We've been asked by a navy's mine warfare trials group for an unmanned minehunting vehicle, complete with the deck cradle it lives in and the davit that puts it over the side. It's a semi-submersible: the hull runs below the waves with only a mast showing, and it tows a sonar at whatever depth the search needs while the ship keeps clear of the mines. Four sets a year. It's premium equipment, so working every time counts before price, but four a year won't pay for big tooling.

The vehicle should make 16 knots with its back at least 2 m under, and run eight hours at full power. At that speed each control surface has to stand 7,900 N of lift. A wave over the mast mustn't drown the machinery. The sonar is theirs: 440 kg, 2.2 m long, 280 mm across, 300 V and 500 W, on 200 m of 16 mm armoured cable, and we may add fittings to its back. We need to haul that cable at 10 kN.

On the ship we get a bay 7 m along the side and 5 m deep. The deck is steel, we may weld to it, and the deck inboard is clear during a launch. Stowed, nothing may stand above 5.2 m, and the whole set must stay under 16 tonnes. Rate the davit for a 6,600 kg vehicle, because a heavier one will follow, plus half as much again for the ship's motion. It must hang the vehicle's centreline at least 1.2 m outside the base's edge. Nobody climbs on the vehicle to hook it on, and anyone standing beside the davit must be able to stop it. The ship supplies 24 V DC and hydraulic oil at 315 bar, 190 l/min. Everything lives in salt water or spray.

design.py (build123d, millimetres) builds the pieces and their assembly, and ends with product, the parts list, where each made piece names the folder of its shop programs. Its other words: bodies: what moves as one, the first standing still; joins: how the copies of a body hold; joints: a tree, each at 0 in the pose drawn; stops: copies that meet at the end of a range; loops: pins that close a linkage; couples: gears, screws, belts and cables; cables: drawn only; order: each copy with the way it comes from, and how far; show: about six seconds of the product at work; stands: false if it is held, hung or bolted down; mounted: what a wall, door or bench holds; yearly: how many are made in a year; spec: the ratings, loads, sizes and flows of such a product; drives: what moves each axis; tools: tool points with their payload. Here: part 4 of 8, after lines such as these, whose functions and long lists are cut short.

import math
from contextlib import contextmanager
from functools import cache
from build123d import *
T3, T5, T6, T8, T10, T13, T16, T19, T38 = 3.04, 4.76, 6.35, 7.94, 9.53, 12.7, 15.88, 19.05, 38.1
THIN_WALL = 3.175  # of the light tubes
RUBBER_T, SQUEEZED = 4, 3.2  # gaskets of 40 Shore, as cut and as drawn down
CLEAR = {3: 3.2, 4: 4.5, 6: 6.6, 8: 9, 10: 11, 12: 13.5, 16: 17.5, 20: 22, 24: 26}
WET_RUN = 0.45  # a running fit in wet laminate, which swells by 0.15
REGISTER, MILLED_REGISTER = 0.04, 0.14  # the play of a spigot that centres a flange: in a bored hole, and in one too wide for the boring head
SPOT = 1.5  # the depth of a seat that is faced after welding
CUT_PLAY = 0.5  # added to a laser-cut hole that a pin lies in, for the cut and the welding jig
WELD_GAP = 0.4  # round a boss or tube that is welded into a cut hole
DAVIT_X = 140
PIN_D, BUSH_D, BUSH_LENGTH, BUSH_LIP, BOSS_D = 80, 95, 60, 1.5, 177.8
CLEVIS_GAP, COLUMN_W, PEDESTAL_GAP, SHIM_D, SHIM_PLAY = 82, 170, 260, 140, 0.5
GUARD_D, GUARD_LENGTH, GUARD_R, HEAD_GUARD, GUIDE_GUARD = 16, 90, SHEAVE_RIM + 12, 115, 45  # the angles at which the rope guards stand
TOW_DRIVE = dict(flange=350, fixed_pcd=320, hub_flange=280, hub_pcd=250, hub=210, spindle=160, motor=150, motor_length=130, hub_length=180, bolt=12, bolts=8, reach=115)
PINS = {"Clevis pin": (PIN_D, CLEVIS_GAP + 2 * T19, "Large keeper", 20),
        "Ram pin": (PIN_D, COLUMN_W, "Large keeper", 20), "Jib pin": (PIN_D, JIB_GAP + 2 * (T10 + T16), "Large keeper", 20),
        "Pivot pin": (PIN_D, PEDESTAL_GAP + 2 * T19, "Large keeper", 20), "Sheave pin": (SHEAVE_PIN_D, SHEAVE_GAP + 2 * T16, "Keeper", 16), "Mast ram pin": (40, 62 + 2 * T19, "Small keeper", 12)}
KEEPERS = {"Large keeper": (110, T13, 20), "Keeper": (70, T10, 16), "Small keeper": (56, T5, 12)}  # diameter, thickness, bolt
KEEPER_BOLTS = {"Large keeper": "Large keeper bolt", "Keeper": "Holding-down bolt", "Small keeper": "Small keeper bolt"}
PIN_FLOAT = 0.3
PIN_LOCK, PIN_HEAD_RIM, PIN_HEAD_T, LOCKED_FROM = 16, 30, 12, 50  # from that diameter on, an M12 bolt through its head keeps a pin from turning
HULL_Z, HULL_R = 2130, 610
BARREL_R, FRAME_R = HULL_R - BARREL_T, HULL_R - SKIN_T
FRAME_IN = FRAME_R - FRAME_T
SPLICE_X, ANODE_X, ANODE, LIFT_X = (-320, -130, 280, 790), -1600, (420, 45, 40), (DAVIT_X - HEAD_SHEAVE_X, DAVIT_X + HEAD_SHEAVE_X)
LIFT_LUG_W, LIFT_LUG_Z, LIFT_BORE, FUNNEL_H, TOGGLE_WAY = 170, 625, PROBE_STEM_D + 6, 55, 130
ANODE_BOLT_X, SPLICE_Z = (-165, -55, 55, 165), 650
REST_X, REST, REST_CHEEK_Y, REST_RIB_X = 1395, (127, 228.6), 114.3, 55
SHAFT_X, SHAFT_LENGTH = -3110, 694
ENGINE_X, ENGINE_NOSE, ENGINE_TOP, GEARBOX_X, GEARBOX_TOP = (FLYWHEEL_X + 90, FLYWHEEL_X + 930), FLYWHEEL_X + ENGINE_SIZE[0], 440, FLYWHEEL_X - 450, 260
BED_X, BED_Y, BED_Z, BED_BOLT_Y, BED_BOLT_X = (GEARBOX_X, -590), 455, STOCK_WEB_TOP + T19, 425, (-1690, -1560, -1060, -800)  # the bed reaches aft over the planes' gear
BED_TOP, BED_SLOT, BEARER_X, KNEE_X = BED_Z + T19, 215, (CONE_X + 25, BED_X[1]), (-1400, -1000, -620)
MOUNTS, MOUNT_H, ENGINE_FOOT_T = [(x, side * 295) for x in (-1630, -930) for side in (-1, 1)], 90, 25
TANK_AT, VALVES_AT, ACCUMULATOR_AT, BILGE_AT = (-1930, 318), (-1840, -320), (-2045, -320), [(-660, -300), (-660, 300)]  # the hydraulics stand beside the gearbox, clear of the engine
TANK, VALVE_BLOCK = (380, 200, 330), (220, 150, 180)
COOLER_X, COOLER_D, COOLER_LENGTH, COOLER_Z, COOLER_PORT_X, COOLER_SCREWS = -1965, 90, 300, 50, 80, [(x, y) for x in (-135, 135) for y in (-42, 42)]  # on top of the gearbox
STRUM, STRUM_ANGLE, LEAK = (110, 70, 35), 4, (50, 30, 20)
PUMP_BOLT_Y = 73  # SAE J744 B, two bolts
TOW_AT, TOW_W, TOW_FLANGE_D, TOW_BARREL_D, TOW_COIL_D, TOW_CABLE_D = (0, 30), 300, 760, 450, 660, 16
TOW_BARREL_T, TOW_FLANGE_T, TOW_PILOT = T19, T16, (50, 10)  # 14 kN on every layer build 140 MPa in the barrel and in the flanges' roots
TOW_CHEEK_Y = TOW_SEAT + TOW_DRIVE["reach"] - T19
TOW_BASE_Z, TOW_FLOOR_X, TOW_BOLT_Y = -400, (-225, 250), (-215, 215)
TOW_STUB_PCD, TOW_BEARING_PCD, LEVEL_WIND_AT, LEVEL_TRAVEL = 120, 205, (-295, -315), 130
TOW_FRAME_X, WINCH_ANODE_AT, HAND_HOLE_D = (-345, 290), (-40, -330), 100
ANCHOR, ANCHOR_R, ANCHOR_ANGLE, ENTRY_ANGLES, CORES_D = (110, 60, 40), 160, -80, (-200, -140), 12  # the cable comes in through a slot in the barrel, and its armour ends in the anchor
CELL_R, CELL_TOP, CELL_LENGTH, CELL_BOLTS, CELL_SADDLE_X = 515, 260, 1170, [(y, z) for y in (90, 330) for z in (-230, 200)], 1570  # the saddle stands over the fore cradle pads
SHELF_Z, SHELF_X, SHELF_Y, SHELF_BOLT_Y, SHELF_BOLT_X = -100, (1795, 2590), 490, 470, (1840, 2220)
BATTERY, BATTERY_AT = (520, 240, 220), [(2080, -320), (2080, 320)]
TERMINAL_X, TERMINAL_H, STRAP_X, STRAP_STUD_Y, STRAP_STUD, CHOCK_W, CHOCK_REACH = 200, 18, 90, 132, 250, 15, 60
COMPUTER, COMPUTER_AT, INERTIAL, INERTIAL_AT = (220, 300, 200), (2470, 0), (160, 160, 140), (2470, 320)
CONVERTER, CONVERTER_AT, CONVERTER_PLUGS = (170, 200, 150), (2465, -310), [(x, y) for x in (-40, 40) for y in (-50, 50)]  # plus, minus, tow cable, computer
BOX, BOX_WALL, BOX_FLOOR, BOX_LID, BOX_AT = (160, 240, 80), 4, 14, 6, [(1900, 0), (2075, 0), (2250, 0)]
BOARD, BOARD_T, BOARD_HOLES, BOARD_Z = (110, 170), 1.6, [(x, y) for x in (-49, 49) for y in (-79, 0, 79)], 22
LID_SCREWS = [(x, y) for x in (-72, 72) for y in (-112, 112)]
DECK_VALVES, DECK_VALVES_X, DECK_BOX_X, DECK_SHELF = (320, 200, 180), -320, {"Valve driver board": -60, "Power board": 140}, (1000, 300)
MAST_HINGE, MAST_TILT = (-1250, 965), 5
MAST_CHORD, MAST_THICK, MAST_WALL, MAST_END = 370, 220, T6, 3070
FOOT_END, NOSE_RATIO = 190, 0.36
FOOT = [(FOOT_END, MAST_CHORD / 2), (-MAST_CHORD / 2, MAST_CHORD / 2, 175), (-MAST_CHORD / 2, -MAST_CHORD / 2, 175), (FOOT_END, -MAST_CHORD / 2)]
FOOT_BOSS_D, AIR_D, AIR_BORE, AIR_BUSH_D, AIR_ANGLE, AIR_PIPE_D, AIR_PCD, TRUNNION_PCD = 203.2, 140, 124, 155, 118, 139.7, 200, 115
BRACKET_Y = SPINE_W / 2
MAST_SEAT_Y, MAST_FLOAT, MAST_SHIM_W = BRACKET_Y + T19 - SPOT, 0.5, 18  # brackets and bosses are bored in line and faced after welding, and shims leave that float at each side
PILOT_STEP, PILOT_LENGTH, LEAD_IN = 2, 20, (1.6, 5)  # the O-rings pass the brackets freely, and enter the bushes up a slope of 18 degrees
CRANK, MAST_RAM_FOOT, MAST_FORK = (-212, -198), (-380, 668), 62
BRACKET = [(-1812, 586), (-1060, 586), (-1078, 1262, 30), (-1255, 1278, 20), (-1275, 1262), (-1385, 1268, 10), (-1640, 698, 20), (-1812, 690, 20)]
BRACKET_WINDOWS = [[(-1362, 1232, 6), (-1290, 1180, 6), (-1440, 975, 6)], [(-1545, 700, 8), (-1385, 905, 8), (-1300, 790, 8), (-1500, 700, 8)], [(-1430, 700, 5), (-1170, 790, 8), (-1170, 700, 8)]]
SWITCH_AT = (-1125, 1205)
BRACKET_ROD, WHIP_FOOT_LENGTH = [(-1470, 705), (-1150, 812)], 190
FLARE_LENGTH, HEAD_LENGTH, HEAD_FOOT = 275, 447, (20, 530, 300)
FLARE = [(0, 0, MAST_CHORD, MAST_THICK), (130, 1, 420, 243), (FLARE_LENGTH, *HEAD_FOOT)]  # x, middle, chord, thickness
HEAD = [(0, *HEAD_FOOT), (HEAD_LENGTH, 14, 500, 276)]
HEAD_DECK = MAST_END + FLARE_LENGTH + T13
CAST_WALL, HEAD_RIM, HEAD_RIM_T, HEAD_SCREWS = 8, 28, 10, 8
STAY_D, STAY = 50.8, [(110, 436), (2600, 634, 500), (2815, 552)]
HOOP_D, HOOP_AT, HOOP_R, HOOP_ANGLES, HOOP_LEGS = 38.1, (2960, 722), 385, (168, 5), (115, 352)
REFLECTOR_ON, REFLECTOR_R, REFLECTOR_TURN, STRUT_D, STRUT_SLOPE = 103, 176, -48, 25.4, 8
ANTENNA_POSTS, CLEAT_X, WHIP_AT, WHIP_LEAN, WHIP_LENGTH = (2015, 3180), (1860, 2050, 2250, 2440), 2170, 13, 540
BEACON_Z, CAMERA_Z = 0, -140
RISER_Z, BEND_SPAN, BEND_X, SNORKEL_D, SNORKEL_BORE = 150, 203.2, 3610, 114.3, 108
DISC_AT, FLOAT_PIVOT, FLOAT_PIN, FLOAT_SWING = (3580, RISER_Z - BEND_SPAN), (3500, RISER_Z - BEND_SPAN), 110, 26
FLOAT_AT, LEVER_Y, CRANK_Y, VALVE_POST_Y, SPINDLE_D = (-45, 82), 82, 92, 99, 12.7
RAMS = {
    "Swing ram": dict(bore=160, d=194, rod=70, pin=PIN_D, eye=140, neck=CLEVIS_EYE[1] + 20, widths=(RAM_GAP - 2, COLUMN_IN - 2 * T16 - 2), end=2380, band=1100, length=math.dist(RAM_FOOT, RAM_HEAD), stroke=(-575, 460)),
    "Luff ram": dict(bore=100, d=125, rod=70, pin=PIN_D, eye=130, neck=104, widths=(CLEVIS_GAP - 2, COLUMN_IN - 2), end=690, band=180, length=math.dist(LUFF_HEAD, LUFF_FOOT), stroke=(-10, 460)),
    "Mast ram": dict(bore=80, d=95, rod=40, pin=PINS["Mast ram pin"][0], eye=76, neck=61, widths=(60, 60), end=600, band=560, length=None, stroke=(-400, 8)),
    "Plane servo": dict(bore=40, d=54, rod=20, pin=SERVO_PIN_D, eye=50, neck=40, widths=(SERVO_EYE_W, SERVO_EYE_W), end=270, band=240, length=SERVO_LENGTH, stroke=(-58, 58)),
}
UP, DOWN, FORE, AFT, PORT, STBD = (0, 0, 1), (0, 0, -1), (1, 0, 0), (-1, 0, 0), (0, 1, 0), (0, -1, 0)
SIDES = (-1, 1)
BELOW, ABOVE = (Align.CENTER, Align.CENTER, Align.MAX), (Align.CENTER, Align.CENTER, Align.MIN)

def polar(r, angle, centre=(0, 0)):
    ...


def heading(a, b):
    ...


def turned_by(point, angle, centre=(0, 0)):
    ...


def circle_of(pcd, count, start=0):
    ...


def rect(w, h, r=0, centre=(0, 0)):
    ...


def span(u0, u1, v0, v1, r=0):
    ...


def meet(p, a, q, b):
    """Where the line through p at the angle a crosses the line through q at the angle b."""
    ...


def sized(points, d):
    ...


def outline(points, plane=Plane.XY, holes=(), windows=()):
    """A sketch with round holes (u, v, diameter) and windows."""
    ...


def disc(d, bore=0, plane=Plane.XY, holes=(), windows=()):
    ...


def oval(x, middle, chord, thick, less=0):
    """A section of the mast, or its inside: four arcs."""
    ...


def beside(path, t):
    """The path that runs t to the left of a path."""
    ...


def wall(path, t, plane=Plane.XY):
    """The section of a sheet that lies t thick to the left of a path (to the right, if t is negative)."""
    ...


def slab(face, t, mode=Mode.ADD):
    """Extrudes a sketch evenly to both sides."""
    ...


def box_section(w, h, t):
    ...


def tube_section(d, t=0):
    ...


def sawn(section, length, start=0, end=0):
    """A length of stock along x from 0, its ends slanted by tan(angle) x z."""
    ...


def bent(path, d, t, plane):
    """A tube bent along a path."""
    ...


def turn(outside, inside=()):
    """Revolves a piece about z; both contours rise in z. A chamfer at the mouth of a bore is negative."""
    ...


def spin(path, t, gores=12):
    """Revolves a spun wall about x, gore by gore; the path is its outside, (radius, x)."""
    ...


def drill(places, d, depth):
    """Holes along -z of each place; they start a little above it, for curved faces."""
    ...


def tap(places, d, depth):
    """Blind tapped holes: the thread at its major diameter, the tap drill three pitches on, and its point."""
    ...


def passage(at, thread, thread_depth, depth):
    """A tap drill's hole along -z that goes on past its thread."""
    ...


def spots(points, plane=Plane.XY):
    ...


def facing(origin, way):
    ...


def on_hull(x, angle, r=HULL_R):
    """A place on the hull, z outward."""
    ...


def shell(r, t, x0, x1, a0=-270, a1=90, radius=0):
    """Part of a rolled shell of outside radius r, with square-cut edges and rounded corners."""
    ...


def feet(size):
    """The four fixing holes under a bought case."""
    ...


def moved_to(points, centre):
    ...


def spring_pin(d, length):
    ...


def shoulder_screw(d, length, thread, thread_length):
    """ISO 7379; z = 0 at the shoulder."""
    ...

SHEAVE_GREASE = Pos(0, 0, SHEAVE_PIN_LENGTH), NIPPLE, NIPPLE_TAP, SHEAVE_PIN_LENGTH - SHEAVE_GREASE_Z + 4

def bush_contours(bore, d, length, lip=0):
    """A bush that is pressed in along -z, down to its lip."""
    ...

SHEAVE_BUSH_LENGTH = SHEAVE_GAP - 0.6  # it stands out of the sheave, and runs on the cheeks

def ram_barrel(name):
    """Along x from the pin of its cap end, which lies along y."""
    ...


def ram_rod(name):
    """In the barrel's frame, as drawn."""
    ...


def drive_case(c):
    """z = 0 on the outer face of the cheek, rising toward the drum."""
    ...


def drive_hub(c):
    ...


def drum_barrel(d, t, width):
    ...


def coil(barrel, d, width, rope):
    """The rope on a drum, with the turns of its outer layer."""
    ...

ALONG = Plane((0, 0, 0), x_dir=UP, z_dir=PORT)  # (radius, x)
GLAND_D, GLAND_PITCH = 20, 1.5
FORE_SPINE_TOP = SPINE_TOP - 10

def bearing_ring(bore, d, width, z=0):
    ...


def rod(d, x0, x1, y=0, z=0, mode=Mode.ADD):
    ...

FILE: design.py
BED_BOLTS = [(x, side * BED_BOLT_Y) for x in BED_BOLT_X for side in SIDES]
BILGE_BOLTS = [(-40, 0), (40, 0)]


def make_engine_bed():
    cases = moved_to(feet(TANK), TANK_AT) + moved_to(feet(VALVE_BLOCK), VALVES_AT) + [q for at in BILGE_AT for q in moved_to(BILGE_BOLTS, at)]
    holes = sized(BED_BOLTS, CLEAR[16]) + sized(MOUNTS, 16) + sized(cases, CLEAR[8]) + [(*ACCUMULATOR_AT, 24)]
    with BuildPart() as p:
        extrude(outline(span(*BED_X, -BED_Y, BED_Y, 20), holes=holes), T19)
        extrude(outline(span(BED_X[0] - 50, ENGINE_X[1] + 65, -BED_SLOT, BED_SLOT, 30)), T19, mode=Mode.SUBTRACT)
    return p.part


def ledge(x0, x1, y0, z, bolts, d):
    """A shelf bearer whose outer edge meets the barrel; z is its top."""
    with BuildPart() as p:
        extrude(outline(span(x0, x1, y0, math.sqrt(BARREL_R ** 2 - (z - T19) ** 2) - 0.1), holes=sized(bolts, d)), -T19)
    return p.part


@cache
def make_engine_bearer():
    return ledge(*BEARER_X, BED_BOLT_Y - 20, BED_Z, [(x, BED_BOLT_Y) for x in BED_BOLT_X], 16)


@cache
def make_bearer_knee():
    with BuildPart() as p:
        slab(outline([(BED_BOLT_Y - 20, BED_Z - T19), (BARREL_R, BED_Z - T19), (BARREL_R, -420), (BED_BOLT_Y + 20, -420)], Plane.YZ), T13)
        slab(disc(2 * BARREL_R - 0.2, plane=Plane.YZ), T13, Mode.INTERSECT)
    return p.part


def case(size, radius=12):
    """A bought unit that is screwed on from below."""
    extrude(outline(rect(*size[:2], radius)), size[2])
    drill(underneath(size), 8, 12)


def underneath(size):
    return [Pos(*at, 0) * Rot(180, 0, 0) for at in feet(size)]


def stubs(points, z, d, height):
    with Locations(*[Pos(*at, z) for at in points]):
        Cylinder(d / 2, height, align=ABOVE)


def make_oil_tank():
    with BuildPart() as p:
        case(TANK, 25)
        stubs([(120, -40), (-120, -40)], TANK[2], 50, 25)
    return p.part


VALVE_PORTS = [(36 * k - 90, y) for y in (45, 0, -45) for k in range(6)]
DECK_PORTS = [(60 * k - 120, y) for y in (-60, 0, 60) for k in range(5)]


@cache
def make_valve_block():
    with BuildPart() as p:
        case(VALVE_BLOCK, 6)
        stubs(VALVE_PORTS, VALVE_BLOCK[2], 24, 20)
    return p.part


@cache
def make_deck_valve_block():
    with BuildPart() as p:
        case(DECK_VALVES, 6)
        stubs(DECK_PORTS, DECK_VALVES[2], 42, 20)
    return p.part


def make_accumulator():
    with BuildPart() as p:
        revolve(outline([(0, -18), (12, -18), (12, 0), (30, 0), (30, 25), (55, 32), (80, 70), (80, 255), (50, 300), (12, 310), (12, 330), (0, 330)], Plane.XZ), Axis.Z)
    return p.part


BILGE_TAPS = spots(BILGE_BOLTS), 8, 12


@cache
def make_bilge_pump():
    with BuildPart() as p:
        turn([(60, -230, 6), (60, -190), (45, -180), (45, -20), (55, -20), (55, 0)])
        drill(*BILGE_TAPS)
    return p.part


def in_the_bilge(size):
    """A fitting that is bedded on the barrel; z outward from the hull's axis."""
    with BuildPart() as p:
        extrude(outline(rect(*size[:2], 8), Plane.XY.offset(BARREL_R)), -size[2])
        slab(disc(2 * BARREL_R, plane=Plane.YZ), 2 * size[0], Mode.INTERSECT)
    return p.part


@cache
def make_strum_box():
    return in_the_bilge(STRUM)


@cache
def make_leak_probe():
    return in_the_bilge(LEAK)


def make_oil_pump():
    with BuildPart() as p:
        extrude(outline(rect(2 * PUMP_BOLT_Y + 34, 110, 40), holes=[(side * PUMP_BOLT_Y, 0, CLEAR[12]) for side in SIDES]), 20)
        turn([(52, 0), (52, 120, 10)])
    return p.part


def make_oil_cooler():  # sea water runs through it from end to end
    with BuildPart() as p:
        extrude(outline(rect(COOLER_LENGTH, 110, 8), holes=sized(COOLER_SCREWS, CLEAR[8])), 8)
        rod(COOLER_D, 35 - COOLER_LENGTH / 2, COOLER_LENGTH / 2 - 35, 0, COOLER_Z)
        rod(32, -COOLER_LENGTH / 2, COOLER_LENGTH / 2, 0, COOLER_Z)
        stubs([(side * COOLER_PORT_X, 0) for side in SIDES], COOLER_Z, 34, COOLER_D / 2 + 15)
    return p.part


SPIGOT_R, SLEEVE_R, SEPARATOR_LID_R = (540, 690), (640, 750), 555
AIR_CORNER = MAST_HINGE[1] / math.sin(math.radians(AIR_ANGLE))  # from the hull's axis
AIR_FLANGE_Y = MAST_SEAT_Y + 12 + SQUEEZED
SEPARATOR = [(10, 0), (130, 0, 30), (130, 105)]


def make_air_spigot():
    with BuildPart() as p:
        sawn(tube_section(AIR_PIPE_D, T5), SPIGOT_R[1] - SPIGOT_R[0])
    return p.part


def make_separator_lid():
    with BuildPart() as p:
        extrude(disc(2 * SEPARATOR[-1][0], AIR_PIPE_D + WELD_GAP, Plane.YZ, sized(circle_of(200, 12), 40)), T5)
    return p.part


def make_separator_bowl():  # spray drains through its middle to the bilge
    with BuildPart() as p:
        spin(SEPARATOR, T3)
    return p.part


AIR_HOSE_D, AIR_HOSE_WALL, CLIP_W, CLIP_T = AIR_PIPE_D + 14, 7.25, 20, 1


def make_air_hose():
    with BuildPart() as p:
        extrude(tube_section(AIR_HOSE_D, AIR_HOSE_WALL), SLEEVE_R[1] - SLEEVE_R[0])
    return p.part


@cache
def make_hose_clip():
    with BuildPart() as p:
        extrude(tube_section(AIR_HOSE_D + 2 * CLIP_T, CLIP_T), CLIP_W)
        with Locations((CLIP_W / 2, 0, AIR_HOSE_D / 2 + 6)):
            Box(14, 28, 11)
    return p.part


def make_air_elbow_arm():
    with BuildPart() as p:
        sawn(tube_section(AIR_PIPE_D, T5), -AIR_CORNER * math.cos(math.radians(AIR_ANGLE)) - AIR_FLANGE_Y - T13, end=AIR_ANGLE / 2)
    return p.part


def make_air_elbow_leg():
    with BuildPart() as p:
        sawn(tube_section(AIR_PIPE_D, T5), AIR_CORNER - SPIGOT_R[1] - 10, start=-AIR_ANGLE / 2)
    return p.part


AIR_BOLTS, TRUNNION_BOLTS = circle_of(AIR_PCD, 6), circle_of(TRUNNION_PCD, 4, 45)


def air_flange(t):
    with BuildPart() as p:
        extrude(disc(AIR_FLANGE_D, AIR_BORE, holes=sized(AIR_BOLTS, CLEAR[12])), t)
    return p.part


def make_air_elbow_flange():
    return air_flange(T13)


def make_air_elbow_gasket():
    return air_flange(RUBBER_T)


# ================================================================ winch bay, fuel bay and bow
TOW_BOLTS = [(x, y) for x in TOW_FLOOR_X for y in TOW_BOLT_Y]
TOW_STUB_BOLTS, TOW_BEARING_BOLTS, SLIP_RING_SCREWS = circle_of(TOW_STUB_PCD, 6), circle_of(TOW_BEARING_PCD, 4, 45), circle_of(122, 4)
LEVEL_BOLTS = [(0, -18), (0, 18)]


@cache
def make_winch_floor():
    with BuildPart() as p:
        slab(outline(span(-238, 238, -HULL_R, TOW_BASE_Z), Plane.YZ, [(0, -520, 70)]), T19)
        slab(disc(2 * FRAME_IN - 0.2, plane=Plane.YZ), T19, Mode.INTERSECT)
        tap([Pos(0, y, TOW_BASE_Z) for y in TOW_BOLT_Y], 10, 25)
    return p.part


def make_winch_base():
    with BuildPart() as p:
        extrude(outline(span(*TOW_FRAME_X, -295, 295, 15), holes=sized(TOW_BOLTS, CLEAR[10]), windows=[rect(380, 300, 60, (TOW_AT[0], 0))]), T19)
    return p.part


def tow_cheek(bore, bolts):
    foot, (x, z) = TOW_BASE_Z + T19, TOW_AT
    rim = [(TOW_FRAME_X[0], foot), (TOW_FRAME_X[1], foot), (TOW_FRAME_X[1], -120, 100), (x + 160, z + 190, 140), (x - 160, z + 190, 140), (TOW_FRAME_X[0], -250, 30)]
    anode = [(WINCH_ANODE_AT[0] + u, WINCH_ANODE_AT[1], 10) for u in ANODE_BOLT_X]
    with BuildPart() as p:
        slab(outline(rim, Plane.XZ, [(x, z, bore), *sized(moved_to(bolts, TOW_AT), 12), *sized(moved_to(LEVEL_BOLTS, LEVEL_WIND_AT), CLEAR[10]), *anode]), T19)
    return p.part


def make_winch_drive_cheek():
    return tow_cheek(TOW_DRIVE["hub_flange"] + 4, circle_of(TOW_DRIVE["fixed_pcd"], TOW_DRIVE["bolts"]))


def make_winch_bearing_cheek():
    return tow_cheek(156, TOW_BEARING_BOLTS)


ENTRY_Z, ANCHOR_AT = TOW_W / 2 - ANCHOR[2] / 2, Rot(0, 0, ANCHOR_ANGLE + 90) * Pos(0, -ANCHOR_R, 0)
ANCHOR_BOLTS = [(-35, 19), (35, 19)]
ANCHOR_TAPS = spots(ANCHOR_BOLTS), 10, 20


@cache
def make_tow_barrel():
    with BuildPart() as p:
        add(drum_barrel(TOW_BARREL_D, TOW_BARREL_T, TOW_W))
        add(shell(TOW_BARREL_D / 2 + 20, 50, -ENTRY_Z - 11, 11 - ENTRY_Z, *[angle + 90 for angle in ENTRY_ANGLES], 8).moved(Rot(0, 90, 0)), mode=Mode.SUBTRACT)
    return p.part


@cache
def make_cable_anchor():
    with BuildPart() as p:
        extrude(outline(rect(*ANCHOR[:2], 6)), -ANCHOR[2])
        rod(TOW_CABLE_D, -ANCHOR[0], ANCHOR[0], 0, -ANCHOR[2] / 2, Mode.SUBTRACT)
        drill(*ANCHOR_TAPS)
    return p.part


TOW_STUB_D, TOW_STUB_T, TOW_WINDOWS = 150, 25, sized(circle_of(600, 8, 22.5), 70)
TOW_DRIVE_SEAT, TOW_IDLE_SEAT = (TOW_DRIVE["hub"] + MILLED_REGISTER, TOW_DRIVE["hub_flange"] + 4), (TOW_PILOT[0], TOW_STUB_D + 4)  # bore, face


def tow_flange(bore, seat, bolts, more=()):
    with BuildPart() as p:
        extrude(disc(TOW_FLANGE_D, bore, holes=sized(bolts, 12) + TOW_WINDOWS + list(more)), TOW_FLANGE_T)
        drill([Pos(0, 0, TOW_FLANGE_T)], seat, SPOT)
    return p.part


def make_tow_drive_flange():
    return tow_flange(*TOW_DRIVE_SEAT, circle_of(TOW_DRIVE["hub_pcd"], TOW_DRIVE["bolts"]))


def make_tow_idle_flange():
    anchor = [(*point(ANCHOR_AT, u, v, 0)[:2], CLEAR[10]) for u, v in ANCHOR_BOLTS]
    return tow_flange(*TOW_IDLE_SEAT, TOW_STUB_BOLTS, anchor + sized(circle_of(2 * ANCHOR_R - 20, 3, ANCHOR_ANGLE + 60), HAND_HOLE_D))


def make_tow_cable():
    return coil(TOW_BARREL_D, TOW_COIL_D, TOW_W, TOW_CABLE_D)


def make_tow_drive_case():
    return drive_case(TOW_DRIVE)


def make_tow_drive_hub():
    return drive_hub(TOW_DRIVE)


STUB_LENGTH, TOW_BEARING_W = TOW_DRIVE["reach"] + 47, 34
STUB_PILOT_R = (TOW_PILOT[0] - REGISTER) / 2
TOW_STUB = [(STUB_PILOT_R, -TOW_PILOT[1], 1), (STUB_PILOT_R, 0), (TOW_STUB_D / 2, 0, 1), (TOW_STUB_D / 2, TOW_STUB_T, 1), (36, TOW_STUB_T), (36, STUB_LENGTH - 42, 1), (30.01, STUB_LENGTH - 42), (30.01, STUB_LENGTH, 1)]
STUB_BORE = Pos(0, 0, STUB_LENGTH), 24, 25, STUB_LENGTH + TOW_PILOT[1] + 2


def make_tow_stub():  # the cable's cores pass through it to the slip ring
    with BuildPart() as p:
        turn(TOW_STUB)
        drill(spots(TOW_STUB_BOLTS, Plane.XY.offset(TOW_STUB_T)), CLEAR[12], TOW_STUB_T)
        passage(*STUB_BORE)
    return p.part


SLIP_RING_TAPS = spots(SLIP_RING_SCREWS, Plane.XY.offset(47)), 8, 18


def make_tow_bearing_housing():
    with BuildPart() as p:
        turn([(120, 0), (120, 15, 2), (72, 15), (72, 47, 1)], [(40, 0), (40, 4.9), (48, 4.9), (48, 5.1 + TOW_BEARING_W), (40, 5.1 + TOW_BEARING_W), (40, 47)])
        drill(spots(TOW_BEARING_BOLTS, Plane.XY.offset(15)), CLEAR[12], 15)
        drill(*SLIP_RING_TAPS)
    return p.part


def make_tow_bearing_ring():
    return bearing_ring(60, 95.9, TOW_BEARING_W, 5)


def make_slip_ring_stator():
    with BuildPart() as p:
        turn([(72, 0), (72, 10), (48, 10), (48, 120, 5)])
        extrude(disc(50.1), 100.1, mode=Mode.SUBTRACT)
        drill(spots(SLIP_RING_SCREWS, Plane.XY.offset(10)), CLEAR[8], 10)
    return p.part


def make_slip_ring_rotor():
    with BuildPart() as p:
        turn([(12, -20), (12, 0), (25, 0), (25, 100)])
        drill([Pos(0, 0, -20) * Rot(180, 0, 0)], CORES_D + 2, 60)
    return p.part


LEVEL_TAPS = [facing((u, side * TOW_CHEEK_Y, v), (0, side, 0)) for side in SIDES for u, v in LEVEL_BOLTS], 10, 25
CARRIAGE_W, FAIRLEAD_X = 80, (-150, -60)


def make_level_wind_beam():
    with BuildPart() as p:
        slab(outline(rect(70, 80, 8), Plane.XZ), 2 * TOW_CHEEK_Y)
        slab(outline(rect(100, 100), Plane.XZ, windows=[rect(50, 60, 6)]), 2 * LEVEL_TRAVEL + CARRIAGE_W, Mode.SUBTRACT)
        drill(*LEVEL_TAPS)
    return p.part


@cache
def make_level_wind_carriage():  # its slot guides the cable sideways only
    with BuildPart() as p:
        tip = FAIRLEAD_X[0] - 14
        slab(outline([(tip, -20, 8), (-45, -20), (-45, -50, 8), (42, -50, 8), (42, 50, 8), (-45, 50, 8), (-45, 20), (tip, 20, 8)], Plane.XZ, windows=[rect(50.1, 60.1, 6)]), CARRIAGE_W)
        slab(outline(span(*FAIRLEAD_X, -13, 13, 12)), 40, Mode.SUBTRACT)
    return p.part


def make_cell_saddle():
    with BuildPart() as p:
        slab(disc(2 * FRAME_IN - 0.2, 2 * CELL_R, Plane.YZ), T19)
        slab(outline(span(-HULL_R, HULL_R, -200, HULL_R), Plane.YZ), T19, Mode.SUBTRACT)
    return p.part


CELL_TAPS = [facing((0, y, z), AFT) for y, z in CELL_BOLTS] + [facing((CELL_LENGTH, y, z), FORE) for y, z in CELL_BOLTS], 12, 24  # at both ends, so that it serves for both sides


@cache
def make_fuel_cell():  # a bladder in its rigid shell takes in a kilogram of sea water for each kilogram burnt, so that mass and trim stay as they are, afloat and on the falls
    with BuildPart() as p:
        rod(2 * CELL_R, 0, CELL_LENGTH)
        extrude(outline(span(5, HULL_R, -HULL_R, CELL_TOP, 50), Plane.YZ), CELL_LENGTH, mode=Mode.INTERSECT)
        drill([on_hull(x, 160, CELL_R) for x in (190, CELL_LENGTH - 190)], 90, 25)  # the filling couplings lie in wells
        drill(*CELL_TAPS)
    return p.part


SHELF_BOLTS = [(x, side * SHELF_BOLT_Y) for x in SHELF_BOLT_X for side in SIDES]
STRAPS = [(x + side * STRAP_X, y) for x, y in BATTERY_AT for side in SIDES]
STRAP_STUDS = [(x, y + side * STRAP_STUD_Y) for x, y in STRAPS for side in SIDES]
SHELF_CASES = [(COMPUTER, COMPUTER_AT), (INERTIAL, INERTIAL_AT), (CONVERTER, CONVERTER_AT)] + [(BOX, at) for at in BOX_AT]


@cache
def make_shelf_bearer():
    return ledge(SHELF_BOLT_X[0] - 40, SHELF_BOLT_X[1] + 40, SHELF_BOLT_Y - 25, SHELF_Z, [(x, SHELF_BOLT_Y) for x in SHELF_BOLT_X], 12)


def make_electronics_shelf():
    holes = sized(SHELF_BOLTS, CLEAR[12]) + sized(STRAP_STUDS, 8) + sized([q for size, at in SHELF_CASES for q in moved_to(feet(size), at)], CLEAR[8])
    with BuildPart() as p:
        extrude(outline([(SHELF_X[0], -SHELF_Y - 5, 10), (SHELF_X[1] - 200, -SHELF_Y - 5, 60), (SHELF_X[1], 80 - SHELF_Y, 30), (SHELF_X[1], SHELF_Y - 80, 30), (SHELF_X[1] - 200, SHELF_Y + 5, 60), (SHELF_X[0], SHELF_Y + 5, 10)], holes=holes), T10)
    return p.part


TERMINALS = [(side * TERMINAL_X, 0) for side in SIDES]
TERMINAL_TAPS = spots(TERMINALS, Plane.XY.offset(BATTERY[2] + TERMINAL_H)), 8, 16


@cache
def make_battery():
    with BuildPart() as p:
        extrude(outline(rect(*BATTERY[:2], 12)), BATTERY[2])
        stubs(TERMINALS, BATTERY[2], 20, TERMINAL_H)
        drill(*TERMINAL_TAPS)
    return p.part


FUSE_Y, FUSE_H, FUSE_BAR_T = (-38, 38, 76), 45, 8  # engine, power board, sonar


def make_battery_fuse():
    with BuildPart() as p:
        extrude(outline(span(-15, 15, FUSE_Y[0] - 15, FUSE_Y[-1] + 15, 6), holes=[(0, 0, CLEAR[8])]), FUSE_BAR_T)
        stubs([(0, y) for y in FUSE_Y], 0, 26, FUSE_H)
    return p.part


@cache
def make_battery_strap():
    with BuildPart() as p:
        extrude(outline(rect(40, 2 * STRAP_STUD_Y + 28, 8), holes=[(0, side * STRAP_STUD_Y, CLEAR[8]) for side in SIDES]), T13)
    return p.part


@cache
def make_battery_chock():  # round one end of a battery
    x, y = (BATTERY[0] + CUT_PLAY) / 2, (BATTERY[1] + CUT_PLAY) / 2
    half = [(x, y, 5), (x - CHOCK_REACH, y), (x - CHOCK_REACH, y + CHOCK_W, 5), (x + CHOCK_W, y + CHOCK_W, 10)]
    with BuildPart() as p:
        extrude(outline(half + [(u, -v, *r) for u, v, *r in reversed(half)]), T13)
    return p.part


def make_computer():
    with BuildPart() as p:
        case(COMPUTER)
        stubs([(0, y) for y in (-100, -50, 0, 50, 100)], COMPUTER[2], 26, 18)
    return p.part


def make_inertial_unit():
    with BuildPart() as p:
        case(INERTIAL)
        stubs([(0, 0)], INERTIAL[2], 26, 18)
    return p.part


def make_sonar_converter():
    with BuildPart() as p:
        case(CONVERTER)
        stubs(CONVERTER_PLUGS, CONVERTER[2], 26, 18)
    return p.part


BOX_TAPS = [(underneath(BOX), 8, 12), (spots(BOARD_HOLES, Plane.XY.offset(BOARD_Z)), 3, 8), (spots(LID_SCREWS, Plane.XY.offset(BOX[2])), 4, 14)]
BOX_PLUGS = [(0, y) for y in (-70, 0, 70)]


@cache
def make_control_box():
    with BuildPart() as p:
        extrude(outline(rect(*BOX[:2], 8)), BOX[2])
        extrude(outline(rect(BOX[0] - 2 * BOX_WALL, BOX[1] - 2 * BOX_WALL, 35), Plane.XY.offset(BOX_FLOOR)), BOX[2], mode=Mode.SUBTRACT)
        stubs(BOARD_HOLES, BOX_FLOOR, 7, BOARD_Z - BOX_FLOOR)
        for row in BOX_TAPS:
            drill(*row)
    return p.part


@cache
def make_control_box_lid():
    with BuildPart() as p:
        extrude(outline(rect(*BOX[:2], 8), holes=sized(LID_SCREWS, CLEAR[4])), BOX_LID)
        stubs(BOX_PLUGS, BOX_LID, 30, 20)
        drill(spots(BOX_PLUGS, Plane.XY.offset(BOX_LID + 20)), 20, BOX_LID + 20)
    return p.part


def board():
    with BuildPart() as p:
        extrude(outline(rect(*BOARD), holes=sized(BOARD_HOLES, CLEAR[3])), BOARD_T)
    return p.part


@cache
def make_valve_driver_board():
    return board()


@cache
def make_power_board():
    return board()

# ================================================================ mast
def bracket(side, bore, seat, bolts, d, switch=()):
    holes = [(*MAST_HINGE, bore + 2 * PILOT_STEP), *sized(moved_to(bolts, MAST_HINGE), d), *[(ANODE_X + x, ANODE_Z, 10) for x in ANODE_BOLT_X], *[(u + SWITCH_AT[0], v + SWITCH_AT[1], size) for u, v, size in switch]]
    with BuildPart() as p:
        slab(outline(BRACKET, Plane.XZ, holes, BRACKET_WINDOWS), T19)
        drill([facing((MAST_HINGE[0], side * T19 / 2, MAST_HINGE[1]), (0, side, 0))], seat, SPOT)
    return p.part


ANODE_Z, SWITCH_SCREWS, SWITCH_D, SWITCH_REACH = 645, [(0, -42), (0, 42)], 36, 58
TRUNNION_FLANGE_D, AIR_FLANGE_D = 140, AIR_PCD + 40
TRUNNION_SEAT_D, AIR_SEAT_D = TRUNNION_FLANGE_D + 4, AIR_FLANGE_D + 4


def make_starboard_mast_bracket():
    return bracket(-1, PIN_D, TRUNNION_SEAT_D, TRUNNION_BOLTS, 10, [(0, 0, SWITCH_D + 1), *sized(SWITCH_SCREWS, 8)])


def make_port_mast_bracket():
    return bracket(1, AIR_D, AIR_SEAT_D, AIR_BOLTS, 12)


@cache
def make_bracket_rod():
    with BuildPart() as p:
        sawn(tube_section(STRUT_D), math.dist(*BRACKET_ROD))
    return p.part


def make_mast_switch():
    with BuildPart() as p:
        extrude(outline(rect(56, 112, 14), holes=sized(SWITCH_SCREWS, CLEAR[8])), 8)
        extrude(outline(rect(50, 60, 14)), 42)
        extrude(disc(SWITCH_D), -SWITCH_REACH)  # its face sees the raised mast
    return p.part


TRUNNION_REACH = MAST_SEAT_Y - MAST_THICK / 2


def trunnion_contour(d, flange, t, play):
    journal, pilot = (d - WET_RUN) / 2, (d - play) / 2 + PILOT_STEP
    return [(journal, -TRUNNION_REACH, 1.5), (journal, -PILOT_LENGTH), (pilot, -PILOT_LENGTH, 1), (pilot, 0), (flange / 2, 0), (flange / 2, t, 1.5)]


TRUNNION = trunnion_contour(PIN_D, TRUNNION_FLANGE_D, 10, REGISTER)
AIR_TRUNNION = trunnion_contour(AIR_D, AIR_FLANGE_D, 12, MILLED_REGISTER), [(AIR_BORE / 2, -TRUNNION_REACH, -1), (AIR_BORE / 2, 12, -1)]
SEAL_CORD, SEAL_GROOVE = 5, (-40, -33.4)
AIR_GROOVE, TRUNNION_GROOVE = [(d / 2 - 0.8 * SEAL_CORD, *SEAL_GROOVE) for d in (AIR_D, PIN_D)]  # floor radius, from, to


def make_trunnion():
    with BuildPart() as p:
        turn(TRUNNION)
        revolve(outline(span(TRUNNION_GROOVE[0], PIN_D, *SEAL_GROOVE), Plane.XZ), Axis.Z, mode=Mode.SUBTRACT)
        drill(spots(TRUNNION_BOLTS, Plane.XY.offset(10)), CLEAR[10], 10)
    return p.part


def make_air_trunnion():  # the engine's air passes through it
    with BuildPart() as p:
        turn(*AIR_TRUNNION)
        revolve(outline(span(AIR_GROOVE[0], AIR_D, *SEAL_GROOVE), Plane.XZ), Axis.Z, mode=Mode.SUBTRACT)
        drill(spots(AIR_BOLTS, Plane.XY.offset(12)), CLEAR[12], 12)
    return p.part


def o_ring(groove):
    with BuildPart() as p:
        Torus(groove[0] + SEAL_CORD / 2, SEAL_CORD / 2)
    return p.part


def make_swivel_seal():
    return o_ring(AIR_GROOVE)


def make_trunnion_seal():
    return o_ring(TRUNNION_GROOVE)


def mast_bush_contours(bore, d):
    outside, (start, _) = bush_contours(bore, d, BUSH_LENGTH, BUSH_LIP)
    return outside, [start, (start[0], BUSH_LIP - LEAD_IN[1]), (start[0] + LEAD_IN[0], BUSH_LIP)]


MAST_BUSH, AIR_BUSH = mast_bush_contours(PIN_D, BUSH_D), mast_bush_contours(AIR_D, AIR_BUSH_D)
FOOT_BOSS_Y, FOOT_IN = BRACKET_Y - T3 - MAST_FLOAT - BUSH_LIP, MAST_THICK / 2 - T10


def foot_boss_contours(d):
    return [(FOOT_BOSS_D / 2, FOOT_IN - FOOT_BOSS_Y, 2), (FOOT_BOSS_D / 2, 0, 2)], [(d / 2, FOOT_IN - FOOT_BOSS_Y, -1), (d / 2, 0, -1)]


def make_air_bush():
    with BuildPart() as p:
        turn(*AIR_BUSH)
    return p.part


@cache
def make_mast_bush():  # laminate runs wet without grease, and keeps the stainless trunnion off the aluminium
    with BuildPart() as p:
        turn(*MAST_BUSH)
    return p.part


def mast_shim(d):
    """It lies on a trunnion's pilot; its gauge is chosen at assembly."""
    bore = d + 2 * PILOT_STEP + CUT_PLAY
    with BuildPart() as p:
        extrude(disc(bore + 2 * MAST_SHIM_W, bore), -T3)
    return p.part


def make_mast_shim():
    return mast_shim(PIN_D)


def make_air_shim():
    return mast_shim(AIR_D)


def make_foot_boss():
    with BuildPart() as p:
        turn(*foot_boss_contours(BUSH_D))
    return p.part


def make_air_boss():
    with BuildPart() as p:
        turn(*foot_boss_contours(AIR_BUSH_D))
    return p.part


FOOT_GLAND = (100, 58)


def make_foot_shell():
    with BuildPart() as p:
        slab(wall(FOOT, T10, Plane.XZ), 2 * FOOT_IN)
        drill([Pos(*FOOT_GLAND, MAST_CHORD / 2)], GLAND_D, T10)
    return p.part


@cache
def make_foot_side():
    with BuildPart() as p:
        slab(outline(FOOT, Plane.XZ, [(0, 0, FOOT_BOSS_D + WELD_GAP)]), T10)
    return p.part


def make_foot_plate():
    with BuildPart() as p:
        extrude(outline(rect(MAST_THICK + 24, MAST_CHORD + 24, 25), Plane.YZ, windows=[rect(150, 260, 74)]), T13)
    return p.part


@cache
def make_crank_lug():
    way = heading((0, 0), CRANK)
    with BuildPart() as p:
        slab(outline([(0, 0), polar(215, way - 32), (*turned_by((45, -45), way, CRANK), 42), (*turned_by((45, 45), way, CRANK), 42), polar(215, way + 32)], Plane.XZ, [(*CRANK, RAMS["Mast ram"]["pin"] + CUT_PLAY)]), T19)
        slab(outline(FOOT, Plane.XZ), 2 * T19, Mode.SUBTRACT)
    return p.part


@cache
def make_mast_ram_lug():
    x, z = MAST_RAM_FOOT
    foot, web = math.sqrt(FRAME_R ** 2 - (MAST_FORK / 2) ** 2), LIFT_X[0] - LIFT_LUG_W / 2 - T19
    with BuildPart() as p:
        slab(outline([(x - 45, foot), (web, foot), (web, z), (x + 30, z + 42, 40), (x - 45, z + 42, 40)], Plane.XZ, [(x, z, RAMS["Mast ram"]["pin"] + CUT_PLAY)]), T19)
    return p.part


CRANK_PIN = turned_by(CRANK, MAST_TILT, MAST_HINGE)
RAMS["Mast ram"]["length"] = math.dist(MAST_RAM_FOOT, CRANK_PIN)


def make_mast_ram_barrel():
    return ram_barrel("Mast ram")


def make_mast_ram_rod():
    return ram_rod("Mast ram")


def make_mast_tube():
    start = FOOT_END + T13
    with BuildPart() as p:
        extrude(oval(start, 0, MAST_CHORD, MAST_THICK), MAST_END - start, dir=FORE)
        extrude(oval(start, 0, MAST_CHORD, MAST_THICK, MAST_WALL), MAST_END - start, dir=FORE, mode=Mode.SUBTRACT)
        drill([Pos(ANTENNA_POSTS[0], 0, MAST_CHORD / 2)], GLAND_D, 2 * MAST_WALL)
    return p.part


def ovals(rows, less=0):
    return Solid.make_loft([oval(*row, less).outer_wire() for row in rows])


POST_FOOT, POST_TOP, POST_SPIGOT_D = 213, 335, 40


def make_mast_flare():
    with BuildPart() as p:
        add(ovals(FLARE))
        add(ovals(FLARE, CAST_WALL + 1), mode=Mode.SUBTRACT)
        drill([Pos(ANTENNA_POSTS[1] - MAST_END, 0, POST_FOOT + 10)], POST_SPIGOT_D, 40)
    return p.part


STAY_POST = [(POST_SPIGOT_D / 2 - 0.1, POST_FOOT - 28, 1), (POST_SPIGOT_D / 2 - 0.1, POST_FOOT), (46, POST_FOOT + 14), (46, 290), (55, 290, 2), (55, 315), (38, POST_TOP)]


def make_stay_post():
    with BuildPart() as p:
        turn(STAY_POST)
    return p.part


HEAD_SCREW_AT = [((HEAD[0][3] / 2 + 15) * u, HEAD[0][1] + (HEAD[0][2] / 2 + 15) * v) for u, v in circle_of(2, HEAD_SCREWS, 22.5)]
DECK_GLAND = (-70, 20)


def make_head_deck():
    with BuildPart() as p:
        extrude(oval(HEAD_DECK, *HEAD_FOOT, -HEAD_RIM - 2), T13, dir=AFT)
        top = Plane.YZ.offset(HEAD_DECK)
        drill(spots([(0, RISER_Z)], top), SNORKEL_D + WELD_GAP, T13)
        drill(spots(HEAD_SCREW_AT, top), 8, T13)
        drill(spots([DECK_GLAND], top), GLAND_D, T13)
    return p.part


def make_head_gasket():
    with BuildPart() as p:
        extrude(oval(0, *HEAD_FOOT, -HEAD_RIM), RUBBER_T, dir=FORE)
        extrude(oval(0, *HEAD_FOOT, CAST_WALL), RUBBER_T, dir=FORE, mode=Mode.SUBTRACT)
        drill(spots(HEAD_SCREW_AT, Plane.YZ.offset(RUBBER_T)), CLEAR[8], RUBBER_T)
    return p.part


INTAKE_X = (70, 140, 210, 280)  # on the port side


def head_body():
    """The outside, with its rim and fin."""
    with BuildPart() as p:
        add(ovals(HEAD))
        add(Solid.make_loft([oval(0, *HEAD_FOOT, -HEAD_RIM).outer_wire(), oval(HEAD_RIM_T, *HEAD_FOOT, 0.5 - HEAD_RIM).outer_wire()]))
        fin = lambda x, z, t: outline(span(-t / 2, t / 2, 200, z), Plane.YZ.offset(x)).outer_wire()
        add(Solid.make_loft([fin(0, POST_TOP - 3, 16), fin(50, POST_TOP - 5, 14), fin(260, 268, 6)], ruled=True))
    return p.part


def head_hollow():
    return ovals([HEAD[0], (HEAD_LENGTH - CAST_WALL, *HEAD[1][1:])], CAST_WALL)


def make_mast_head():
    with BuildPart() as p:
        add(head_body())
        add(head_hollow(), mode=Mode.SUBTRACT)
        drill(spots(HEAD_SCREW_AT, Plane.YZ.offset(HEAD_RIM_T)), CLEAR[8], HEAD_RIM_T)
        drill(spots([(0, BEACON_Z), (0, CAMERA_Z)], Plane.YZ.offset(HEAD_LENGTH)), GLAND_D, CAST_WALL)
        drill([facing((x, HEAD[0][3] / 2, HEAD[0][1]), PORT) for x in INTAKE_X], 50, 40)
    return p.part


def mast_fitting(contour):
    with BuildPart() as p:
        revolve(outline([(0, -10), (GLAND_D / 2, -10), (GLAND_D / 2, 0), *contour], Plane.XZ), Axis.Z)
    return p.part


def make_beacon():
    return mast_fitting([(22, 0), (22, 25), (38, 25, 5), (38, 80, 20), (0, 80)])


def make_camera():
    return mast_fitting([(58, 0), (58, 50), (45, 50), (45, 72), (88, 72, 6), (88, 128, 35), (0, 128)])


def make_radio_antenna():
    return mast_fitting([(64, 0), (64, 105, 6), (0, 105)])


@cache
def make_pressure_sensor():
    return mast_fitting([(16, 0), (16, 70, 3), (0, 70)])


@cache
def make_service_coupling():
    return mast_fitting([(15, 0), (15, 10), (12, 10), (12, 36, 2), (0, 36)])


@cache
def make_service_socket():
    return mast_fitting([(20, 0), (20, 30, 3), (0, 30)])


@cache
def make_isolator_switch():
    return mast_fitting([(16, 0), (16, 14), (22, 14), (22, 30, 5), (0, 30)])


def square_to(a, b, at, half):
    """The two ends of an edge through a point, square to the way from a to b: right, then left."""
    return [polar(side * half, heading(a, b) + 90, at) for side in SIDES]


def make_stay_lug():
    low, high = square_to(*STAY[:2], STAY[0], 32)
    with BuildPart() as p:
        slab(outline([(-10, MAST_CHORD / 2), (FOOT_END - 2, MAST_CHORD / 2), (FOOT_END - 2, 240), (225, 260, 20), (215, 385, 70), low, high, (15, 480, 60), (-40, 330, 60)], Plane.XZ), T19)
    return p.part


def make_stay():
    with BuildPart() as p:
        bent(STAY, STAY_D, T5, Plane.XZ)
    return p.part


HOOP_ENDS = [polar(-leg, angle - 90 * way, polar(HOOP_R, angle, HOOP_AT)) for angle, leg, way in zip(HOOP_ANGLES, HOOP_LEGS, (1, -1))]
HOOP = [HOOP_ENDS[0], (*meet(HOOP_ENDS[0], HOOP_ANGLES[0] - 90, HOOP_ENDS[1], HOOP_ANGLES[1] + 90), HOOP_R), HOOP_ENDS[1]]
STAY_BOSS = (3245, 412)


def make_stay_blade():
    low, high = square_to(*STAY[-2:], STAY[-1], 48)
    pennant = [(3262, 465), (3272, 665), (3325, 660), (3300, 560), (3302, 430)]
    with BuildPart() as p:
        slab(outline([high, *pennant, *square_to(*HOOP[-2:], HOOP[-1], 26), (3410, POST_TOP), (3130, POST_TOP), (3130, 395), low], Plane.XZ), T19)
    return p.part


@cache
def make_stay_boss():
    with BuildPart() as p:
        extrude(disc(96, 30), T19)
    return p.part


def make_hoop():
    with BuildPart() as p:
        bent(HOOP, HOOP_D, THIN_WALL, Plane.XZ)
    return p.part


def make_hoop_foot():
    right, left = square_to(*HOOP[:2], HOOP[0], HOOP_D / 2)
    with BuildPart() as p:
        slab(outline([left, (left[0] - 35, STAY[1][1]), polar(-60, heading(*HOOP[:2]), right), right], Plane.XZ), T19)
        slab(outline([*beside(STAY, STAY_D / 2), (STAY[-1][0], 0), (0, 0)], Plane.XZ), 2 * T19, Mode.SUBTRACT)
    return p.part


REFLECTOR_AT = polar(HOOP_R - HOOP_D / 2 - REFLECTOR_R - 0.1, REFLECTOR_ON, HOOP_AT)
STRUT_END = polar(REFLECTOR_R + STRUT_D / 2, STRUT_SLOPE - 90, REFLECTOR_AT)
STRUT_START = meet(STRUT_END, STRUT_SLOPE, polar(HOOP_D / 2 + 0.1, HOOP_ANGLES[0] + 180, HOOP[0]), HOOP_ANGLES[0] - 90)


def make_reflector_strut():
    with BuildPart() as p:
        sawn(tube_section(STRUT_D), math.dist(STRUT_START, STRUT_END) + 15, 180 - HOOP_ANGLES[0] + STRUT_SLOPE)
    return p.part


def make_reflector_disc():
    with BuildPart() as p:
        slab(disc(2 * REFLECTOR_R, plane=Plane.XZ), T6)
    return p.part


def reflector_vane(start):
    """Stands on the disc, toward +y."""
    with BuildPart() as p:
        slab(disc(2 * REFLECTOR_R - 30), T19)
        slab(outline(span(start, REFLECTOR_R, T6 / 2, REFLECTOR_R)), T19, Mode.INTERSECT)
    return p.part


@cache
def make_reflector_half():
    return reflector_vane(-REFLECTOR_R)


@cache
def make_reflector_quarter():
    return reflector_vane(T19 / 2)


def make_whip_guard():
    with BuildPart() as p:
        slab(tube_section(HOOP_D, THIN_WALL), WHIP_LENGTH)
    return p.part


@cache
def make_whip_foot():
    with BuildPart() as p:
        sawn(tube_section(STRUT_D), WHIP_FOOT_LENGTH)
    return p.part


def make_whip_pad():
    with BuildPart() as p:
        extrude(outline(rect(70, 90, 10)), T6)
    return p.part


@cache
def make_mast_cleat():
    with BuildPart() as p:
        extrude(outline([(-42, 22), (-22, -25), (22, -25), (42, 22)], holes=[(0, 0, 14)]), T10)
    return p.part


REST_PAD_T = 10
REST_TOP = MAST_HINGE[1] + (REST_X - MAST_HINGE[0]) * math.tan(math.radians(MAST_TILT)) - (MAST_CHORD / 2 + REST_PAD_T + T10) / math.cos(math.radians(MAST_TILT))


def make_rest_post():
    with BuildPart() as p:
        sawn(box_section(REST[1], REST[0], T6), REST_TOP - FORE_SPINE_TOP, end=MAST_TILT)
    return p.part


def make_rest_cap():
    with BuildPart() as p:
        extrude(outline(rect(REST[0] - 3, REST[1] - 4, 11)), T10)
    return p.part


def make_rest_pad():
    with BuildPart() as p:
        extrude(outline(rect(REST[0] - 20, 140, 8)), REST_PAD_T)
    return p.part


@cache
def make_rest_cheek():
    with BuildPart() as p:
        slab(outline([(-88, 0), (88, 0), (88, 355, 15), (-88, 345, 15)], Plane.XZ), T13)
    return p.part


@cache
def make_rest_rib():
    with BuildPart() as p:
        slab(outline([(0, 0), (26, 0), (40, 90), (40, 270, 20), (0, 320)], Plane.YZ), T19)
    return p.part


# ---------------------------------------------------------------- snorkel valve
RISER_START, SEAT_LENGTH = HEAD_DECK - T13 - 10, 2 * (BEND_X - DISC_AT[0])
FLOAT_OPEN = FLOAT_SWING / 2  # as drawn the float lies on its lower stop
LEVER_PIN = polar(FLOAT_PIN, FLOAT_OPEN, FLOAT_PIVOT)
LEVER_OPEN = heading(DISC_AT, LEVER_PIN)


def make_snorkel_riser():
    with BuildPart() as p:
        sawn(tube_section(SNORKEL_D, THIN_WALL), BEND_X - RISER_START)
    return p.part


def make_return_bend():
    with BuildPart() as p:
        revolve(tube_section(SNORKEL_D, THIN_WALL).moved(Pos(0, 0, BEND_SPAN / 2)), Axis.Y, 180)
    return p.part


VALVE_SEAT = [(66, -SEAT_LENGTH / 2, 1), (66, SEAT_LENGTH / 2, 4)], [(SNORKEL_BORE / 2, -SEAT_LENGTH / 2, -2), (SNORKEL_BORE / 2, SEAT_LENGTH / 2, -0.5)]
DISC_R, SPINDLE_BORE, DISC_BORE = SNORKEL_BORE / 2 - 0.4, 15.875, 12.73
SPINDLE_BUSH_Y, SPINDLE_BUSH_LENGTH = 55, 9.525
VALVE_DISC = [(DISC_R - 1.5, -12), (DISC_R, -4), (DISC_R, 4), (DISC_R - 1.5, 12)]  # the rim is eased, to swing in the seat


def make_valve_seat():
    with BuildPart() as p:
        turn(*VALVE_SEAT)
        drill([facing((0, 66, 0), PORT)], SPINDLE_BORE, 132)
    return p.part


@cache
def make_spindle_bush():  # on PTFE the float's weight reopens the valve against 25 kPa of suction
    with BuildPart() as p:
        turn([(SPINDLE_BORE / 2, 0, 0.5), (SPINDLE_BORE / 2, SPINDLE_BUSH_LENGTH)], [(SPINDLE_D / 2 + 0.04, 0), (SPINDLE_D / 2 + 0.04, SPINDLE_BUSH_LENGTH, -0.3)])
    return p.part


def make_valve_disc():
    with BuildPart() as p:
        turn(VALVE_DISC)
        drill([facing((0, SNORKEL_BORE / 2, 0), PORT)], DISC_BORE, SNORKEL_BORE)
        drill([Pos(0, 0, 12)], 6, 12)
    return p.part


SPINDLE_END = -68


def make_valve_spindle():
    with BuildPart() as p:
        sawn(tube_section(SPINDLE_D), LEVER_Y + T6 - SPINDLE_END)
    return p.part


def make_slotted_lever():
    with BuildPart() as p:
        extrude(outline(span(-14, 52, -14, 14, 13), Plane.XZ, [(0, 0, SPINDLE_D + 0.1)], [span(24, 43, -4.15, 4.15, 4.15)]), -T6)
    return p.part


STOP_ARM, STOP_W = 45, 20
STOP_PINS = [turned_by((-STOP_ARM, side * (STOP_W / 2 + 3)), -side * FLOAT_OPEN, FLOAT_PIVOT) for side in SIDES]


def make_bell_crank():  # x toward the pin
    (u, v), w = FLOAT_AT, STOP_W / 2
    rim = [(FLOAT_PIN + 12, -w, 9), (FLOAT_PIN + 12, w, 9), (30, 16, 12), (12, 26, 12), (u + 22, v + 16, 14), (u - 20, v + 8, 14), (-18, 28, 6), (-18, w, 4), (-STOP_ARM - 50, w), (-STOP_ARM - 50, -w), (-20, -w), (0, -18, 18), (20, -w)]
    with BuildPart() as p:
        extrude(outline(rim, Plane.XZ, [(0, 0, 10), (FLOAT_PIN, 0, 8), (u, v, CLEAR[8])]), -T6)
    return p.part


def make_wave_flap():
    with BuildPart() as p:
        extrude(outline(span(-90, T6, -35, 35, 6), Plane.YZ), -T3)
    return p.part


def make_valve_post():
    x, z = FLOAT_PIVOT
    with BuildPart() as p:
        extrude(outline([(HEAD_DECK, z - 40), (x + 20, z - 40, 15), (x + 20, z + 40, 15), (HEAD_DECK, z + 40)], Plane.XZ, [(x, z, 8), *sized(STOP_PINS, 6)]), -T13)
    return p.part


def make_float():
    with BuildPart() as p:
        revolve(outline([(0, -150), (42, -150, 25), (42, -16, 20), (10, -16), (10, 0), (0, 0)], Plane.XZ), Axis.Z)
        drill([Pos(0, 0, 0)], 8, 14)
    return p.part


def make_crank_screw():
    return shoulder_screw(10, VALVE_POST_Y - CRANK_Y + 0.3, 8, 11)


def make_lever_pin():
    return spring_pin(8, 16)


@cache
def make_stop_pin():
    return spring_pin(6, 20)


# ================================================================ layout, in the order of assembly
PLACES, BODIES, JOINS, ORDER, BENCHES = {}, {"base": []}, [], [], []
JOINTS, STOPS, LOOPS, COUPLES, DRIVES, MOUNTED = [], [], [], [], [], []
BASE, HULL = Pos(DAVIT_X, 0, 0), Pos(0, 0, HULL_Z)
MAST = HULL * Pos(MAST_HINGE[0], 0, MAST_HINGE[1]) * Rot(0, -MAST_TILT, 0)
SHAFT_LINE = HULL * Plane((SHAFT_X, 0, 0), x_dir=UP, z_dir=FORE).location
ACROSS, OVER, STANDING = Rot(0, 0, 90), Rot(180, 0, 0), ALONG.location


def frame(origin, x, z):
    return Plane(origin, x_dir=x, z_dir=z).location


def flank(side):
    """Turns what is drawn on the +y side to that side."""
    return Rot(0, 0, 90 - 90 * side)


def outboard(x, y, z):
    """A place on a side face, z outward and x forward."""
    return frame((x, y, z), FORE, (0, math.copysign(1, y), 0))


def lengthwise(x, y, z, side):
    """A place whose z runs along the hull, and whose x points to port."""
    return frame((x, y, z), PORT, (side, 0, 0))


def lift(z):
    return Pos(0, 0, z)


def ring_of(at, points, z=0):
    return [at * Pos(u, v, z) for u, v in points]


def point(at, *p):
    return [round(v, 3) + 0.0 for v in (at * Pos(*p or (0, 0, 0))).position]


def direction(at, way):
    return [round(v, 5) + 0.0 for v in (at * Pos(*way)).position - at.position]


def place(body, name, places):
    row = PLACES.setdefault(name, [])
    copies = [f"{name}-{len(row) + k + 1}" for k in range(len(places))]
    row += places
    BODIES.setdefault(body, []).extend(copies)
    return copies


def put(copies, at, way, travel):
    """A step of the order; way is a direction or a list of moves outward, in the frame at; travel is a length, or how it is formed in place."""
    route = {"path": [direction(at, move) for move in way]} if isinstance(way, list) else {"from": direction(at, way), "travel": travel}
    (BENCHES[-1] if BENCHES else ORDER).append({"put": copies, **({"in_place": travel} if isinstance(travel, str) else route)})


def join(copies, others, how="weld"):
    JOINS.extend([a, b, how] for a in copies for b in others)


def fit(body, name, places, way=UP, travel=150, to=(), how="weld"):
    """Puts copies of a piece on a body; those that come the same way share a step."""
    places = places if isinstance(places, list) else [places]
    copies, steps = place(body, name, places), {}
    for copy, at in zip(copies, places):
        steps.setdefault(str(direction(at, way[0] if isinstance(way, list) else way)), (at, []))[1].append(copy)
    for at, row in steps.values():
        put(row, at, way, travel)
    join(copies, to, how)
    return copies


def withdrawn(name):
    return int(SCREWS[name].split("x")[1]) + 5


def screws(body, name, places):
    return fit(body, name, places, UP, withdrawn(name))


def screws_singly(body, name, places, onward=()):
    """Screws in a tight place, each with its own way in."""
    for at in places:
        fit(body, name, at, [(0, 0, withdrawn(name)), *onward])


def screws_inboard(body, name, places, r, openings):
    """Screws along the hull: each is handed in through the nearest opening (x, angle), and round the axis at the radius r."""
    for at in places:
        seat = (HULL.inverse() * at).position
        x, start = point(at, 0, 0, withdrawn(name) + 10)[0], heading((0, 0), (-seat.Y, seat.Z))
        way_round = lambda opening: (opening[1] - start + 180) % 360 - 180
        opening = min(openings, key=lambda opening: abs(way_round(opening)))
        steps = math.ceil(abs(way_round(opening)) / 25)
        stations = [(x, start, math.hypot(seat.Y, seat.Z)), *[(x, start + way_round(opening) * k / steps, r) for k in range(steps + 1)], (*opening, r), (*opening, HULL_R + 100)]
        route = [seat, *[on_hull(*station).position for station in stations]]
        put(place(body, name, [at]), HULL, [tuple(b - a) for a, b in zip(route, route[1:]) if (b - a).length > 1], 0)


def unit(parts, at, way, travel):
    """The parts (body, name) of one bought unit, which go in together."""
    copies = [place(body, name, [at])[0] for body, name in parts]
    put(copies, at, way, travel)
    return copies


@contextmanager
def aside(name, at, way, travel=0):
    """What is fitted inside is built on a bench, and then goes in as one."""
    BENCHES.append([])
    yield
    ORDER.append({"group": name, "steps": BENCHES.pop()})
    put([f"@{name}"], at, way, travel)


def joint(name, kind, on, moves, at, axis, **more):
    JOINTS.append({"name": name, "type": kind, "on": on, "moves": moves, "at": point(at), "axis": direction(at, axis), **more})


def drive(name, by, rated, peak, speed, brake=True):
    DRIVES.append({"joint": name, "by": by, "rated": rated, "peak": peak, "speed": speed, "brake": brake})


def pinned(body, name, at, onward=()):
    """A headed pin along z, about its middle, with its locking bolt and keeper; onward is the rest of the keeper's way."""
    d, grip, keeper_name, _ = PINS[name]
    tip = at * lift(-grip / 2 - 2 * PIN_FLOAT)
    fit(body, name, tip, UP, grip + 5)
    if d >= LOCKED_FROM:
        screws(body, "Small keeper bolt", at * Pos(d / 2 + PIN_LOCK, 0, grip / 2 + PIN_HEAD_T))
    fit(body, keeper_name, tip * OVER, [(0, 0, 20), *onward])
    screws_singly(body, KEEPER_BOLTS[keeper_name], [tip * OVER * lift(KEEPERS[keeper_name][1])], onward)
    return tip


def greased(body, at):
    fit(body, "Grease nipple", at, UP, 12)


def shimmed(body, at, length):
    """The shims at both ends of a bushed boss."""
    fit(body, "Hinge shim", [at * lift(side * (length / 2 + BUSH_LIP + (T6 + SHIM_PLAY) / 2)) for side in SIDES], FORE, 420)


def sheave(name, on, at, way, cheeks, guard):
    """A bushed sheave on its greased pin, which lies along z, with a guard across its rim that keeps a slack rope in."""
    with aside(name, at, way, 300):
        wheel = fit(name, "Sheave", at)
        fit(name, "Sheave bush", at * lift(SHEAVE_BUSH_LENGTH / 2), to=wheel, how="press")
    greased(on, pinned(on, "Sheave pin", at) * SHEAVE_GREASE[0])
    fit(on, "Rope guard", Pos(0, *polar(GUARD_R, guard)) * at * lift(-GUARD_LENGTH / 2), UP, GUARD_LENGTH + 5, to=cheeks, how="press")
    joint(name, "hinge", on, name, at, UP, after=MAST_UP)
